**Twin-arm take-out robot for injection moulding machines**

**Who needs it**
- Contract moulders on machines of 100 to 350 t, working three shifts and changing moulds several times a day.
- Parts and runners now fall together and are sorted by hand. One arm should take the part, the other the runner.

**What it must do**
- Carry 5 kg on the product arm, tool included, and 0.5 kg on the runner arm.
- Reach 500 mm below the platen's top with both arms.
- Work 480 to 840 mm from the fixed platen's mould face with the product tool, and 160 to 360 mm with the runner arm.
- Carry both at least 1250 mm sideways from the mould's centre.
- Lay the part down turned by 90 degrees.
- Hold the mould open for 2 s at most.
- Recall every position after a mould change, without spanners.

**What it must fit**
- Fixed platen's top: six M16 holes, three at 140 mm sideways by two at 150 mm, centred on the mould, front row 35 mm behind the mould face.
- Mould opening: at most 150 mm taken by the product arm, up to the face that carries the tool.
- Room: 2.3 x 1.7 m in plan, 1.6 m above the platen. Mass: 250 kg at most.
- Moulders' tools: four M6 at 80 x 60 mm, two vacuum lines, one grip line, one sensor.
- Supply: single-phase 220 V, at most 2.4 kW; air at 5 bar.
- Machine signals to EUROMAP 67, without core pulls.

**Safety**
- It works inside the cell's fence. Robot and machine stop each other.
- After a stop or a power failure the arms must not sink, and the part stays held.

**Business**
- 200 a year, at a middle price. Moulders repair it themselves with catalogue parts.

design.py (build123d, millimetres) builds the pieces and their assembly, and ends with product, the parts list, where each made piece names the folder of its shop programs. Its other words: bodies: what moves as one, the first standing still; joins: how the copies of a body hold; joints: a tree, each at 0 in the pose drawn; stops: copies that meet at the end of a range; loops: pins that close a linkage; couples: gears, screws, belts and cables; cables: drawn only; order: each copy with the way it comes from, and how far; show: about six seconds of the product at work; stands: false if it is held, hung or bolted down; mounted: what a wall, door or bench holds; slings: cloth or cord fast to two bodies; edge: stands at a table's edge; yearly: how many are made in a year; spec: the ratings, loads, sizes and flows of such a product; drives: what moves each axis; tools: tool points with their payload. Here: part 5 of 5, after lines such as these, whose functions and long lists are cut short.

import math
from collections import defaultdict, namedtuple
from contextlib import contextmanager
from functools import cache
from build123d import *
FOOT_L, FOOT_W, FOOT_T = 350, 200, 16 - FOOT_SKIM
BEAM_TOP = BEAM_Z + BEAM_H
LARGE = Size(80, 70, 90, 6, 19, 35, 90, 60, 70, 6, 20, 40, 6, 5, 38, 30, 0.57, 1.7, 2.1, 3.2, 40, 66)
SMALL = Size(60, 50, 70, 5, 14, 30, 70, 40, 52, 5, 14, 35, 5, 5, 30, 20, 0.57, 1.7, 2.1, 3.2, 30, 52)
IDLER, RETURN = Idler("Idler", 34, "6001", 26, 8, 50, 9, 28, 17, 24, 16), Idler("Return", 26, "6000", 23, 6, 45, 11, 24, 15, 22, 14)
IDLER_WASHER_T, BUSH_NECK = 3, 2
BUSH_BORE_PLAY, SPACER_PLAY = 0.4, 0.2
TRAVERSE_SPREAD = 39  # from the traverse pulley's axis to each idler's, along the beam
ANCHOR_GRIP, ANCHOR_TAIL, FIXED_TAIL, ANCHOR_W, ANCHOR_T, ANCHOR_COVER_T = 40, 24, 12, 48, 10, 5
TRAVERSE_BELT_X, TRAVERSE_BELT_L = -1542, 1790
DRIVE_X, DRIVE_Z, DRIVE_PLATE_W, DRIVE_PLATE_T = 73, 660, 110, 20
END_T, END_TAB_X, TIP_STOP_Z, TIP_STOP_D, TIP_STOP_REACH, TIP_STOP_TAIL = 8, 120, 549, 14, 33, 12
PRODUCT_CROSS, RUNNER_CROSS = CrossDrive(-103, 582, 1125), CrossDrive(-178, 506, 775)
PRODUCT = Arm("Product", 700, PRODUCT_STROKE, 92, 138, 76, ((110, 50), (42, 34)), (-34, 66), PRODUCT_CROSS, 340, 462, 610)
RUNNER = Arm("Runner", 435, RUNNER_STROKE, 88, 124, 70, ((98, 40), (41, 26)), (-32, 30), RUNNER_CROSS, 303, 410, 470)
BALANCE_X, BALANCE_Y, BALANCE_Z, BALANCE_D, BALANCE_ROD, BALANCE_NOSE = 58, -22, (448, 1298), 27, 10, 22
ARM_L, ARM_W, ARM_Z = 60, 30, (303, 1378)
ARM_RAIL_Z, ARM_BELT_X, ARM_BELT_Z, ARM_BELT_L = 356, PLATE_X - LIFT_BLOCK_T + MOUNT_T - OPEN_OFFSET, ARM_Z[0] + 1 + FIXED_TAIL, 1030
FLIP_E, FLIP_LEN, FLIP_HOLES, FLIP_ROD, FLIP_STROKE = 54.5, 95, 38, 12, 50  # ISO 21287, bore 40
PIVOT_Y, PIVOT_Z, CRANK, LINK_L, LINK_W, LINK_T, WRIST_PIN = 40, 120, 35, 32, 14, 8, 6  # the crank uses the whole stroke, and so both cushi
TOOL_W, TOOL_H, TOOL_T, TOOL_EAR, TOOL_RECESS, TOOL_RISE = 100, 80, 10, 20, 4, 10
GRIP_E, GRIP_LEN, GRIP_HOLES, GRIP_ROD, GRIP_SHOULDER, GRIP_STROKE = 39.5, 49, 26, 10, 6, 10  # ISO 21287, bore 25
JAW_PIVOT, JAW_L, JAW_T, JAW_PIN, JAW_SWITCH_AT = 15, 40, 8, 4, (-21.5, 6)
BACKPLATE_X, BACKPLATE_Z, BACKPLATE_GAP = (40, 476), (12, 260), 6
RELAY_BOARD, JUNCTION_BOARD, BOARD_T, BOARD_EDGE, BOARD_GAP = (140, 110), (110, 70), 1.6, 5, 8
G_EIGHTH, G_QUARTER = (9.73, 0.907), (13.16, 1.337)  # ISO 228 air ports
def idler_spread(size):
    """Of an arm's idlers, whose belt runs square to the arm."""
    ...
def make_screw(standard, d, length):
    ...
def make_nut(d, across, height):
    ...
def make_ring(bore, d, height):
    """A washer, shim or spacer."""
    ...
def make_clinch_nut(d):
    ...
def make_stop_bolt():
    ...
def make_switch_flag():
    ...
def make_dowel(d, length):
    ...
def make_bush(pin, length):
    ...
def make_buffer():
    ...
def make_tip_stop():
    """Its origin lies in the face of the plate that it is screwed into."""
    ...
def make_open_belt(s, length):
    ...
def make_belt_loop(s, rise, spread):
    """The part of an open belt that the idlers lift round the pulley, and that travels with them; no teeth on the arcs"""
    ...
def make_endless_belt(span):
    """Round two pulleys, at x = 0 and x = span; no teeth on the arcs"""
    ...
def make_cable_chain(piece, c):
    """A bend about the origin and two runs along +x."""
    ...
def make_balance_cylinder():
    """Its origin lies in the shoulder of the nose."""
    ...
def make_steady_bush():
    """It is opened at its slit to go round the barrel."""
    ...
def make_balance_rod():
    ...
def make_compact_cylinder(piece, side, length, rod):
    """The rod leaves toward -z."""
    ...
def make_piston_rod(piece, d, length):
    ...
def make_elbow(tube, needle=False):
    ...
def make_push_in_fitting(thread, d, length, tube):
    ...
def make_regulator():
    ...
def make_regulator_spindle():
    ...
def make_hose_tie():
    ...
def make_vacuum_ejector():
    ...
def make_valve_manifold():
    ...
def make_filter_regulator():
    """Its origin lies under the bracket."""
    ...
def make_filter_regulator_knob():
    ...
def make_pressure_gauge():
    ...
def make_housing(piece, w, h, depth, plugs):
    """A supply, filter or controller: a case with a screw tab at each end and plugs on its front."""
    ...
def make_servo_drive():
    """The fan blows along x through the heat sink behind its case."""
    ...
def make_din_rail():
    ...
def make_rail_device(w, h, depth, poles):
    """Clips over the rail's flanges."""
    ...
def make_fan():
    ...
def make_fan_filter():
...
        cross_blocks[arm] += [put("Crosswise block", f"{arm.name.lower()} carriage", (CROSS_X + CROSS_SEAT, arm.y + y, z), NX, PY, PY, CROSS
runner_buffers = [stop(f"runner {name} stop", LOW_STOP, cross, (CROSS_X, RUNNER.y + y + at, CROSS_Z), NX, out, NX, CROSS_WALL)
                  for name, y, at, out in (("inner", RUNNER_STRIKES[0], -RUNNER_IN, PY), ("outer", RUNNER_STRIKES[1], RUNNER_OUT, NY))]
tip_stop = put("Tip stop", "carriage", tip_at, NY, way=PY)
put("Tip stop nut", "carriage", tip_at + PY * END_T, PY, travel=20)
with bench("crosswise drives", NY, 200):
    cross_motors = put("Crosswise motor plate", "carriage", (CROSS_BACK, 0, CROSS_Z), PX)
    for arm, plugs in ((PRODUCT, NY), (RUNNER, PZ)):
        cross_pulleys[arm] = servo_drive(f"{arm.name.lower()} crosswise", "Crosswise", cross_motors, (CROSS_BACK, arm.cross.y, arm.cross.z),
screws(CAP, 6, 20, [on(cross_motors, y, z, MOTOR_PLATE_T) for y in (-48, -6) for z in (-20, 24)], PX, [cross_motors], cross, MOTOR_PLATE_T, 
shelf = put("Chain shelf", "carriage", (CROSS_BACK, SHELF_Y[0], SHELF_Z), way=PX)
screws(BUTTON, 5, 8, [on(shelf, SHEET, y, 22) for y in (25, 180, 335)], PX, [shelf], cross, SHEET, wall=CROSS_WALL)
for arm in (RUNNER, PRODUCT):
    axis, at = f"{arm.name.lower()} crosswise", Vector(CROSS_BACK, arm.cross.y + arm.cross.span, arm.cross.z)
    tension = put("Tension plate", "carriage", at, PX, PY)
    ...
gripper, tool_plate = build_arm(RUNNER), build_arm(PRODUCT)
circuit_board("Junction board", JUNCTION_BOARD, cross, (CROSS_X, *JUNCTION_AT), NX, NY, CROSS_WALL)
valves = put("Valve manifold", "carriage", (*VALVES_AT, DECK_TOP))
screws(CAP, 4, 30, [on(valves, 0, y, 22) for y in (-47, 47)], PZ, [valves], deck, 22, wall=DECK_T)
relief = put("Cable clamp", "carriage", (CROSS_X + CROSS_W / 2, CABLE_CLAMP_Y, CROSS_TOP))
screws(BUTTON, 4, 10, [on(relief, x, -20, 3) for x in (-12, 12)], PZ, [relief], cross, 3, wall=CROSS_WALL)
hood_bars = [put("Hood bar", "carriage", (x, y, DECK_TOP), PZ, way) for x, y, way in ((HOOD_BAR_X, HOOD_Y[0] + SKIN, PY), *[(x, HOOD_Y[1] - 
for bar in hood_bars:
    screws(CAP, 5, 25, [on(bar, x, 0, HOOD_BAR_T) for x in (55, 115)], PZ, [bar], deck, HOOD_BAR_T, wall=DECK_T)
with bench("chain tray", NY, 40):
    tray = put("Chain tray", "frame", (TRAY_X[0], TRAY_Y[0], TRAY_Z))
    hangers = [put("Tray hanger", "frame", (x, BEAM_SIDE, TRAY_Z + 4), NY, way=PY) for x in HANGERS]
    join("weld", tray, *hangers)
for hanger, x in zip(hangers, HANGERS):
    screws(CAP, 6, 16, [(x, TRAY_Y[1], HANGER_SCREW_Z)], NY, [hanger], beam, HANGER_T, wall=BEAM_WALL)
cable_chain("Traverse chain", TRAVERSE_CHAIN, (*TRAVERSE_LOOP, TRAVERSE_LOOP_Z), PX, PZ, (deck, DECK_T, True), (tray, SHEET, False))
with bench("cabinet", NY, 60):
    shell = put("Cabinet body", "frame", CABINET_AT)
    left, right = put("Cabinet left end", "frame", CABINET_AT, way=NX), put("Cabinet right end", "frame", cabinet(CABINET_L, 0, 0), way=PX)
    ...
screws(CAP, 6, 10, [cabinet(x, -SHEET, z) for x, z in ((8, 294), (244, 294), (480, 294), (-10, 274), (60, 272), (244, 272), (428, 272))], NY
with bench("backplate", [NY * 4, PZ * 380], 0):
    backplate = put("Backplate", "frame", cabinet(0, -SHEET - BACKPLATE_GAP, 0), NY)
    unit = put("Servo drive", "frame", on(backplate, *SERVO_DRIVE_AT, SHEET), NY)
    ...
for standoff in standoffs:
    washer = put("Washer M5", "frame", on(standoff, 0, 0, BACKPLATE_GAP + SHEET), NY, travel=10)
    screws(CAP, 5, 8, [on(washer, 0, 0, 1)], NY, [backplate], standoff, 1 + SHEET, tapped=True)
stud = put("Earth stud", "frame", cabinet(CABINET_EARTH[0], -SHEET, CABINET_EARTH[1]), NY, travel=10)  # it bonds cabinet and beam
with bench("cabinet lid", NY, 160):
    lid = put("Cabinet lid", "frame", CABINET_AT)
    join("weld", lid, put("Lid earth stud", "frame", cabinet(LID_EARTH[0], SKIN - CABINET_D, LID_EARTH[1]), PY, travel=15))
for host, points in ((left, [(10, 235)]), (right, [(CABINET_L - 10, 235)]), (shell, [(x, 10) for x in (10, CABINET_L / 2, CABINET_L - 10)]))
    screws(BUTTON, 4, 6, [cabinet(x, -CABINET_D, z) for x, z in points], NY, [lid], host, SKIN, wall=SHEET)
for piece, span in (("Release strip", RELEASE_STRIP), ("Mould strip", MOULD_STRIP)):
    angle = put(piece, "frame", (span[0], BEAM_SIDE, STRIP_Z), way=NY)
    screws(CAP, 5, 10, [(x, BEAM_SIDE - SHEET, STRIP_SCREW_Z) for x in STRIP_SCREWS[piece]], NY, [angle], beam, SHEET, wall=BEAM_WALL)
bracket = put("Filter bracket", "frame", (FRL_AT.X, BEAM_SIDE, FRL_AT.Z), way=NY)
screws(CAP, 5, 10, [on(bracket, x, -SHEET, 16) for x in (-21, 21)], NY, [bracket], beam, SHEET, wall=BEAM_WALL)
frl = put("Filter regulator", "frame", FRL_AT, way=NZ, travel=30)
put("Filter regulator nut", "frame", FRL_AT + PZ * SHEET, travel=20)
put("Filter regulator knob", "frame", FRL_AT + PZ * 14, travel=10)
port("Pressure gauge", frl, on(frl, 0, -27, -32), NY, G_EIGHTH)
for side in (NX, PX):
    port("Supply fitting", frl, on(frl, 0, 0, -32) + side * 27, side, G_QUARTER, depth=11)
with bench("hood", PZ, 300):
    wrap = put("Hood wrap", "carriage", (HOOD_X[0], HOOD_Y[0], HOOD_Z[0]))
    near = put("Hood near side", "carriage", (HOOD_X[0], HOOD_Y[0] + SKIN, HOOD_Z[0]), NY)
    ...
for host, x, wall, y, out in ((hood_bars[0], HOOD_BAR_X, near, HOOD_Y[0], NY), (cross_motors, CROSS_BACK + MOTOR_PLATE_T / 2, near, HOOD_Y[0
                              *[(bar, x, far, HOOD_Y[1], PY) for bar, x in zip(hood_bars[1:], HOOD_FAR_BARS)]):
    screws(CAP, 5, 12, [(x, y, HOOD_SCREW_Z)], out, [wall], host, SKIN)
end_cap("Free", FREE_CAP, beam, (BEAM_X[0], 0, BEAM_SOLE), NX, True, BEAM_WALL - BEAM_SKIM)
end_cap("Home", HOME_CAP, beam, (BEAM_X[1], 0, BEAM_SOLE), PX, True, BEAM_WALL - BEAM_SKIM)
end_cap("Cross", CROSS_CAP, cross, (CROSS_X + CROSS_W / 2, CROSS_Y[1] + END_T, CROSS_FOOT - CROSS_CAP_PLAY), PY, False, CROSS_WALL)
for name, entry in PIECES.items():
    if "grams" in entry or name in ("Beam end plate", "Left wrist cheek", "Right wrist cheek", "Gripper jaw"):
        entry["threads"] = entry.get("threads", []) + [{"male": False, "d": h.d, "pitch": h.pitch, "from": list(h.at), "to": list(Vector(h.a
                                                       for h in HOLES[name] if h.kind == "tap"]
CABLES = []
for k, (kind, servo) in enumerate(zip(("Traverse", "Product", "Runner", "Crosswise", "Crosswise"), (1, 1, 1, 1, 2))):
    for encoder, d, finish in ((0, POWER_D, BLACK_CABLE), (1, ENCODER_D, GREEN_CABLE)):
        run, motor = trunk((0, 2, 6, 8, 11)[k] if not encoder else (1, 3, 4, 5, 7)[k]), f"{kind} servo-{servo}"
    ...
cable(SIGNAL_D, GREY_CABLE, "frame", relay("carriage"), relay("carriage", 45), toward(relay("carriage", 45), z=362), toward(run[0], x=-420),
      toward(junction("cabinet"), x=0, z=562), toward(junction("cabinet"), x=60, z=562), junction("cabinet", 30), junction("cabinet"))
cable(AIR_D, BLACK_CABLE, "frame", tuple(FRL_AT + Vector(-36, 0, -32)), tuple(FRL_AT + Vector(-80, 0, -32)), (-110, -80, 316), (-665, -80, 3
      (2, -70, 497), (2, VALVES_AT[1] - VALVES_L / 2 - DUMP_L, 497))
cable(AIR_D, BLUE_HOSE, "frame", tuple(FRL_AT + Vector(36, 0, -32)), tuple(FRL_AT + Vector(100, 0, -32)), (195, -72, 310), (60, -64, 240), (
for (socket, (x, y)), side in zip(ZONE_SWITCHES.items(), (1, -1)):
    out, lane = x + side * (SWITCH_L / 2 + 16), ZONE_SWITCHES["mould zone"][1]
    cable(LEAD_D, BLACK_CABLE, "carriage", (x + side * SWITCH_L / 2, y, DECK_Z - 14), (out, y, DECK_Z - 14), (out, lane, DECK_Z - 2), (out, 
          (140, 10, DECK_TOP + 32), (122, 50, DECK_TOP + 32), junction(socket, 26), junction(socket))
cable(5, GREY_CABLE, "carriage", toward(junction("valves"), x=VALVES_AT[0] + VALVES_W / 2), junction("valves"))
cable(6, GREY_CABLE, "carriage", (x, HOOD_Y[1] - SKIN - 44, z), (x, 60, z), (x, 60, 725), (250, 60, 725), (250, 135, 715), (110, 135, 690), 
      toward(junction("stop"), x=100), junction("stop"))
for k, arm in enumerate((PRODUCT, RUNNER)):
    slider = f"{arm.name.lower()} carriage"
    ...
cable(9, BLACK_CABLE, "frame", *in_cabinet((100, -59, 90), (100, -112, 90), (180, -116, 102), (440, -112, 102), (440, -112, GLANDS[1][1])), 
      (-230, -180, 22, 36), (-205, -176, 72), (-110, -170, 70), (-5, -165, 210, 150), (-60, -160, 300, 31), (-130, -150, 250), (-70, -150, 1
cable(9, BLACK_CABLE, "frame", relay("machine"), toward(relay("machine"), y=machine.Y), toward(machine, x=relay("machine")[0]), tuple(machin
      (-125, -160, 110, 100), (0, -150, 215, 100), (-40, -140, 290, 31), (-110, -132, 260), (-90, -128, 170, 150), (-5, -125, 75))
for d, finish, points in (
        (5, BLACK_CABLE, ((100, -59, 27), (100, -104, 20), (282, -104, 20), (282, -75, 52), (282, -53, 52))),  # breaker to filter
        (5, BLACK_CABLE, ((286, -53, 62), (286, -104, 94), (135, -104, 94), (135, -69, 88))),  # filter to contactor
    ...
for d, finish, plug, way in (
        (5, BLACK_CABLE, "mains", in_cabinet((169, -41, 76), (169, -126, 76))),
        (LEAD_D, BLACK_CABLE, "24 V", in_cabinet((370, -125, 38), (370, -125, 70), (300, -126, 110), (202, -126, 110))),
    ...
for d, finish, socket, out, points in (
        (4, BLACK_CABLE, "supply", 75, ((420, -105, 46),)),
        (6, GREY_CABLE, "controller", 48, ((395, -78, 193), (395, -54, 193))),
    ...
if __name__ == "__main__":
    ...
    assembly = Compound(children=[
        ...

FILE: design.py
        *[at * make_ring(5.3, 10, 1) for at in PLACES["Washer M5"]],  # Washer M5
        *[at * make_nut(5, 8, 2.5) for at in PLACES["Lock nut"]],  # Lock nut
        *[at * make_dowel(*PINS["Dowel"]) for at in PLACES["Dowel"]],  # Dowel
        *[at * make_dowel(*PINS["Beam dowel"]) for at in PLACES["Beam dowel"]],  # Beam dowel
        *[at * make_nut(10, 16, 5) for at in PLACES["Rod nut"]],  # Rod nut
        PLACES["Clevis pin"][0] * make_dowel(*PINS["Clevis pin"]),  # Clevis pin-1
        PLACES["Crank pin"][0] * make_dowel(*PINS["Crank pin"]),  # Crank pin-1
        PLACES["Yoke pin"][0] * make_dowel(*PINS["Yoke pin"]),  # Yoke pin-1
        *[at * make_dowel(*PINS["Jaw pin"]) for at in PLACES["Jaw pin"]],  # Jaw pin
        *[at * make_bush(WRIST_PIN, LINK_T) for at in PLACES["Link bush"]],  # Link bush
        *[at * make_bush(JAW_PIN, JAW_T) for at in PLACES["Jaw bush"]],  # Jaw bush
        *[at * make_ring(IDLER.screw + BUSH_BORE_PLAY, IDLER.shoulder, IDLER_WASHER_T) for at in PLACES["Idler washer"]],  # Idler washer
        *[at * make_ring(RETURN.screw + BUSH_BORE_PLAY, RETURN.shoulder, IDLER_WASHER_T) for at in PLACES["Return washer"]],  # Return washer
        *[at * make_ring(12, 17, 1) for at in PLACES["Shim ring"]],  # Shim ring

        *[at * make_ring(3.2, 6, BOARD_GAP) for at in PLACES["Board spacer"]],  # Board spacer
        *[at * make_ring(4, 10, BACKPLATE_GAP) for at in PLACES["Weld standoff M4"]],  # Weld standoff M4
        *[at * make_ring(5, 10, BACKPLATE_GAP) for at in PLACES["Weld standoff M5"]],  # Weld standoff M5
        *[at * make_clinch_nut(3) for at in PLACES["Clinch nut M3"]],  # Clinch nut M3
        *[at * make_clinch_nut(4) for at in PLACES["Clinch nut M4"]],  # Clinch nut M4
        *[at * make_stop_bolt() for at in PLACES["Stop bolt"]],  # Stop bolt
        *[at * make_switch_flag() for at in PLACES["Switch flag"]],  # Switch flag
        PLACES["Cable clamp"][0] * make_cable_clamp(),  # Cable clamp-1
        PLACES["Lid earth stud"][0] * make_earth_stud(False),  # Lid earth stud-1
        *[at * make_earth_stud(True) for at in PLACES["Earth stud"]],  # Earth stud
        *[at * make_slot_grommet() for at in PLACES["Slot grommet"]],  # Slot grommet
        *[at * make_buffer() for at in PLACES["Buffer"]],  # Buffer
        PLACES["Tip stop"][0] * make_tip_stop(),  # Tip stop-1
        PLACES["Tip stop nut"][0] * make_nut(TIP_STOP_D, 19, 6),  # Tip stop nut-1
        *[at * make_balance_cylinder() for at in PLACES["Balance cylinder"]],  # Balance cylinder
        *[at * make_balance_rod() for at in PLACES["Balance rod"]],  # Balance rod
        *[at * make_steady_bush() for at in PLACES["Steady bush"]],  # Steady bush
        *[at * make_nut(BALANCE_NOSE, 30, 8) for at in PLACES["Nose nut"]],  # Nose nut
        *[at * make_elbow(4, True) for at in PLACES["Speed controller"]],  # Speed controller
        *[at * make_elbow(8) for at in PLACES["Feed elbow"]],  # Feed elbow
        *[at * make_elbow(6) for at in PLACES["Vent elbow"]],  # Vent elbow
        *[at * make_push_in_fitting(5, 10, 17, 6) for at in PLACES["Tool fitting"]],  # Tool fitting
        *[at * make_push_in_fitting(5, 8, 17, 4) for at in PLACES["Small fitting"]],  # Small fitting
        *[at * make_push_in_fitting(G_QUARTER[0], 17, 20, 8) for at in PLACES["Supply fitting"]],  # Supply fitting
        *[at * make_regulator() for at in PLACES["Balance regulator"]],  # Balance regulator
        *[at * make_regulator_spindle() for at in PLACES["Regulator spindle"]],  # Regulator spindle
        *[at * make_hose_tie() for at in PLACES["Hose tie"]],  # Hose tie
        PLACES["Vacuum ejector"][0] * make_vacuum_ejector(),  # Vacuum ejector-1
        PLACES["Valve manifold"][0] * make_valve_manifold(),  # Valve manifold-1
        PLACES["Filter regulator"][0] * make_filter_regulator(),  # Filter regulator-1
        PLACES["Filter regulator nut"][0] * make_ring(42, 52, 8),  # Filter regulator nut-1
        PLACES["Filter regulator knob"][0] * make_filter_regulator_knob(),  # Filter regulator knob-1
        PLACES["Pressure gauge"][0] * make_pressure_gauge(),  # Pressure gauge-1
        PLACES["Flip cylinder"][0] * make_compact_cylinder("Flip cylinder", FLIP_E, FLIP_LEN, FLIP_ROD),  # Flip cylinder-1
        PLACES["Flip rod"][0] * make_piston_rod("Flip rod", FLIP_ROD, FLIP_LEN - 4),  # Flip rod-1
        PLACES["Grip cylinder"][0] * make_compact_cylinder("Grip cylinder", GRIP_E, GRIP_LEN, GRIP_ROD),  # Grip cylinder-1
        PLACES["Grip rod"][0] * make_piston_rod("Grip rod", GRIP_ROD, GRIP_LEN - 4),  # Grip rod-1
        *[at * make_zone_switch() for at in PLACES["Zone switch"]],  # Zone switch
        *[at * make_arm_switch() for at in PLACES["Arm switch"]],  # Arm switch
        PLACES["Jaw switch"][0] * make_jaw_switch(),  # Jaw switch-1
        PLACES["Jaw switch nut"][0] * make_nut(5, 7, 2.5),  # Jaw switch nut-1
        PLACES["Tool terminals"][0] * make_tool_terminals(),  # Tool terminals-1
        PLACES["Fan"][0] * make_fan(),  # Fan-1
        PLACES["Fan filter"][0] * make_fan_filter(),  # Fan filter-1
        PLACES["Port grommet"][0] * make_port_grommet(),  # Port grommet-1
        PLACES["Pendant socket"][0] * make_pendant_socket(),  # Pendant socket-1
        PLACES["Door socket"][0] * make_door_socket(),  # Door socket-1
        PLACES["Door socket nut"][0] * make_nut(16, 19, 3),  # Door socket nut-1
        PLACES["Fuse holder"][0] * make_fuse_holder(),  # Fuse holder-1
        PLACES["Fuse holder nut"][0] * make_nut(12, 16, 4),  # Fuse holder nut-1
        PLACES["Rocker switch"][0] * make_rocker_switch(),  # Rocker switch-1
        *[at * make_cable_gland() for at in PLACES["Cable gland"]],  # Cable gland
        *[at * make_nut(20, 24, 5) for at in PLACES["Gland nut"]],  # Gland nut
        PLACES["Stop button"][0] * make_stop_button(),  # Stop button-1
        PLACES["Stop contacts"][0] * make_stop_contacts(),  # Stop contacts-1
        PLACES["DIN rail"][0] * make_din_rail(),  # DIN rail-1
        PLACES["Servo drive"][0] * make_servo_drive(),  # Servo drive-1
        PLACES["Motion controller"][0] * make_housing("Motion controller", *HOUSINGS["Motion controller"][:4]),  # Motion controller-1
        PLACES["Line filter"][0] * make_housing("Line filter", *HOUSINGS["Line filter"][:4]),  # Line filter-1
        PLACES["Power supply"][0] * make_housing("Power supply", *HOUSINGS["Power supply"][:4]),  # Power supply-1
        PLACES["Braking resistor"][0] * make_housing("Braking resistor", *HOUSINGS["Braking resistor"][:4]),  # Braking resistor-1
        PLACES["Circuit breaker"][0] * make_rail_device(*RAIL_DEVICES["Circuit breaker"][:4]),  # Circuit breaker-1
        PLACES["Contactor"][0] * make_rail_device(*RAIL_DEVICES["Contactor"][:4]),  # Contactor-1
        PLACES["Terminal block"][0] * make_rail_device(*RAIL_DEVICES["Terminal block"][:4]),  # Terminal block-1
        PLACES["Safety relay"][0] * make_rail_device(*RAIL_DEVICES["Safety relay"][:4]),  # Safety relay-1
        PLACES["Traverse belt"][0] * make_open_belt(LARGE, TRAVERSE_BELT_L),  # Traverse belt-1
        PLACES["Traverse belt loop"][0] * make_belt_loop(LARGE, DRIVE_Z - BEAM_TOP - ANCHOR_T, TRAVERSE_SPREAD),  # Traverse belt loop-1
        PLACES["Runner crosswise belt"][0] * make_endless_belt(RUNNER_CROSS.span),  # Runner crosswise belt-1
        PLACES["Product crosswise belt"][0] * make_endless_belt(PRODUCT_CROSS.span),  # Product crosswise belt-1
        PLACES["Runner vertical belt"][0] * make_open_belt(SMALL, ARM_BELT_L),  # Runner vertical belt-1
        PLACES["Runner vertical belt loop"][0] * make_belt_loop(SMALL, RUNNER.pulley_y - ARM_W - ANCHOR_T, idler_spread(SMALL)),  # Runner vertical belt loop-1
        *[at * make_cable_chain("Arm chain", CHAINS["Arm chain"]) for at in PLACES["Arm chain"]],  # Arm chain
        PLACES["Runner crosswise chain"][0] * make_cable_chain("Runner crosswise chain", CHAINS["Runner crosswise chain"]),  # Runner crosswise chain-1
        PLACES["Product vertical belt"][0] * make_open_belt(LARGE, ARM_BELT_L),  # Product vertical belt-1
        PLACES["Product vertical belt loop"][0] * make_belt_loop(LARGE, PRODUCT.pulley_y - ARM_W - ANCHOR_T, idler_spread(LARGE)),  # Product vertical belt loop-1
        PLACES["Product crosswise chain"][0] * make_cable_chain("Product crosswise chain", CHAINS["Product crosswise chain"]),  # Product crosswise chain-1
        PLACES["Traverse chain"][0] * make_cable_chain("Traverse chain", CHAINS["Traverse chain"]),  # Traverse chain-1
        *[at * make_screw("ISO7380", 3, 6) for at in PLACES["Button screw M3x6"]],  # Button screw M3x6
        *[at * make_screw("ISO7380", 4, 6) for at in PLACES["Button screw M4x6"]],  # Button screw M4x6
        *[at * make_screw("ISO7380", 4, 8) for at in PLACES["Button screw M4x8"]],  # Button screw M4x8
        *[at * make_screw("ISO7380", 4, 10) for at in PLACES["Button screw M4x10"]],  # Button screw M4x10
        *[at * make_screw("ISO7380", 4, 12) for at in PLACES["Button screw M4x12"]],  # Button screw M4x12
        *[at * make_screw("ISO7380", 4, 16) for at in PLACES["Button screw M4x16"]],  # Button screw M4x16
        *[at * make_screw("ISO7380", 5, 8) for at in PLACES["Button screw M5x8"]],  # Button screw M5x8
        *[at * make_screw("ISO7380", 6, 45) for at in PLACES["Button screw M6x45"]],  # Button screw M6x45
        *[at * make_screw("ISO7380", 8, 50) for at in PLACES["Button screw M8x50"]],  # Button screw M8x50
        *[at * make_screw("ISO4762", 3, 10) for at in PLACES["Cap screw M3x10"]],  # Cap screw M3x10
        *[at * make_screw("ISO4762", 3, 16) for at in PLACES["Cap screw M3x16"]],  # Cap screw M3x16
        *[at * make_screw("ISO4762", 3, 20) for at in PLACES["Cap screw M3x20"]],  # Cap screw M3x20
        *[at * make_screw("ISO4762", 3, 25) for at in PLACES["Cap screw M3x25"]],  # Cap screw M3x25
        *[at * make_screw("ISO4762", 4, 6) for at in PLACES["Cap screw M4x6"]],  # Cap screw M4x6
        *[at * make_screw("ISO4762", 4, 10) for at in PLACES["Cap screw M4x10"]],  # Cap screw M4x10
        *[at * make_screw("ISO4762", 4, 12) for at in PLACES["Cap screw M4x12"]],  # Cap screw M4x12
        *[at * make_screw("ISO4762", 4, 16) for at in PLACES["Cap screw M4x16"]],  # Cap screw M4x16
        *[at * make_screw("ISO4762", 4, 20) for at in PLACES["Cap screw M4x20"]],  # Cap screw M4x20
        *[at * make_screw("ISO4762", 4, 25) for at in PLACES["Cap screw M4x25"]],  # Cap screw M4x25
        *[at * make_screw("ISO4762", 4, 30) for at in PLACES["Cap screw M4x30"]],  # Cap screw M4x30
        *[at * make_screw("ISO4762", 4, 35) for at in PLACES["Cap screw M4x35"]],  # Cap screw M4x35
        *[at * make_screw("ISO4762", 4, 60) for at in PLACES["Cap screw M4x60"]],  # Cap screw M4x60
        *[at * make_screw("ISO4762", 5, 8) for at in PLACES["Cap screw M5x8"]],  # Cap screw M5x8
        *[at * make_screw("ISO4762", 5, 10) for at in PLACES["Cap screw M5x10"]],  # Cap screw M5x10
        *[at * make_screw("ISO4762", 5, 12) for at in PLACES["Cap screw M5x12"]],  # Cap screw M5x12
        *[at * make_screw("ISO4762", 5, 16) for at in PLACES["Cap screw M5x16"]],  # Cap screw M5x16
        *[at * make_screw("ISO4762", 5, 20) for at in PLACES["Cap screw M5x20"]],  # Cap screw M5x20
        *[at * make_screw("ISO4762", 5, 25) for at in PLACES["Cap screw M5x25"]],  # Cap screw M5x25
        *[at * make_screw("ISO4762", 5, 30) for at in PLACES["Cap screw M5x30"]],  # Cap screw M5x30
        *[at * make_screw("ISO4762", 5, 100) for at in PLACES["Cap screw M5x100"]],  # Cap screw M5x100
        *[at * make_screw("ISO4762", 6, 10) for at in PLACES["Cap screw M6x10"]],  # Cap screw M6x10
        *[at * make_screw("ISO4762", 6, 16) for at in PLACES["Cap screw M6x16"]],  # Cap screw M6x16
        *[at * make_screw("ISO4762", 6, 20) for at in PLACES["Cap screw M6x20"]],  # Cap screw M6x20
        *[at * make_screw("ISO4762", 6, 35) for at in PLACES["Cap screw M6x35"]],  # Cap screw M6x35
        *[at * make_screw("ISO4762", 6, 40) for at in PLACES["Cap screw M6x40"]],  # Cap screw M6x40
        *[at * make_screw("ISO4762", 8, 25) for at in PLACES["Cap screw M8x25"]],  # Cap screw M8x25
        *[at * make_screw("ISO4762", 8, 30) for at in PLACES["Cap screw M8x30"]],  # Cap screw M8x30
        *[at * make_screw("ISO4017", 8, 20) for at in PLACES["Hexagon bolt M8x20"]],  # Hexagon bolt M8x20
        *[at * make_screw("ISO4026", 5, 6) for at in PLACES["Set screw M5x6"]],  # Set screw M5x6
        *[at * make_screw("ISO4026", 5, 8) for at in PLACES["Set screw M5x8"]],  # Set screw M5x8
        PLACES["Set screw M5x25"][0] * make_screw("ISO4026", 5, 25),  # Set screw M5x25-1
    ])

product = {
    "name": "Twin-arm take-out robot",
    "yearly": 200,
    "pieces": PIECES,
    "bodies": dict(BODIES),
    "joins": JOINS,
    "joints": sorted(JOINTS, key=lambda j: list(BODIES).index(j["moves"]) if j["type"] == "slide" and "rod" not in j["moves"] else 100 + (j["moves"] == "flip link")),
    "stops": STOPS,  # the controller keeps each servo axis just short of its buffers, and the two carriages apart
    "loops": LOOPS,
    "couples": COUPLES,
    "slings": SLINGS,  # the cable chains, which roll at a fixed radius
    "drives": DRIVES,
    "tools": [{"on": tool_plate, "at": list(on(tool_plate, 0, 0, TOOL_T)), "payload_kg": 5}, {"on": gripper, "at": list(on(gripper, 0, 0, -22.5)), "payload_kg": 0.5}],
    "cables": CABLES,
    "order": ORDER[0],  # weldments are coated between welding and their next step, and cables are laid before the covers
    "stands": False,
    "mounted": [foot],  # on the fixed platen, inside the moulding cell's fence, which is what guards arms and belts
    "edge": [0, 1, FOOT_W / 2 + 10],  # the platen ends there, and the open mould lies below the arms
    "show": [  # shortened: at work, the tool turns only while the carriage is in the release zone
        {"move": {"product vertical": -620, "runner vertical": -680}, "seconds": 1},
        {"move": {"product crosswise": 160, "runner crosswise": -150, "grip": GRIP_STROKE}, "seconds": 0.6},
        {"move": {"product crosswise": 40, "runner crosswise": 0}, "seconds": 0.5},
        {"move": {"product vertical": 0, "runner vertical": 0}, "seconds": 0.9},
        {"move": {"traverse": -1200, "flip": 90}, "seconds": 1.2},
        {"move": {"product vertical": -400, "grip": 0}, "seconds": 0.7},
        {"move": {"product vertical": 0}, "seconds": 0.6},
        {"move": {"traverse": 0, "flip": 0, "product crosswise": 0}, "seconds": 1.2},
    ],
    "spec": {"grams": 220000, "volts": 220, "watts": 2400,
             "flows": [{"of": "air", "bar": 5, "in": list(on("Tool fitting-5", 0, 0, 10)), "out": list(on("Tool fitting-6", 0, 0, 10)), "bore": 2.5}]},  # a line to the tool
}
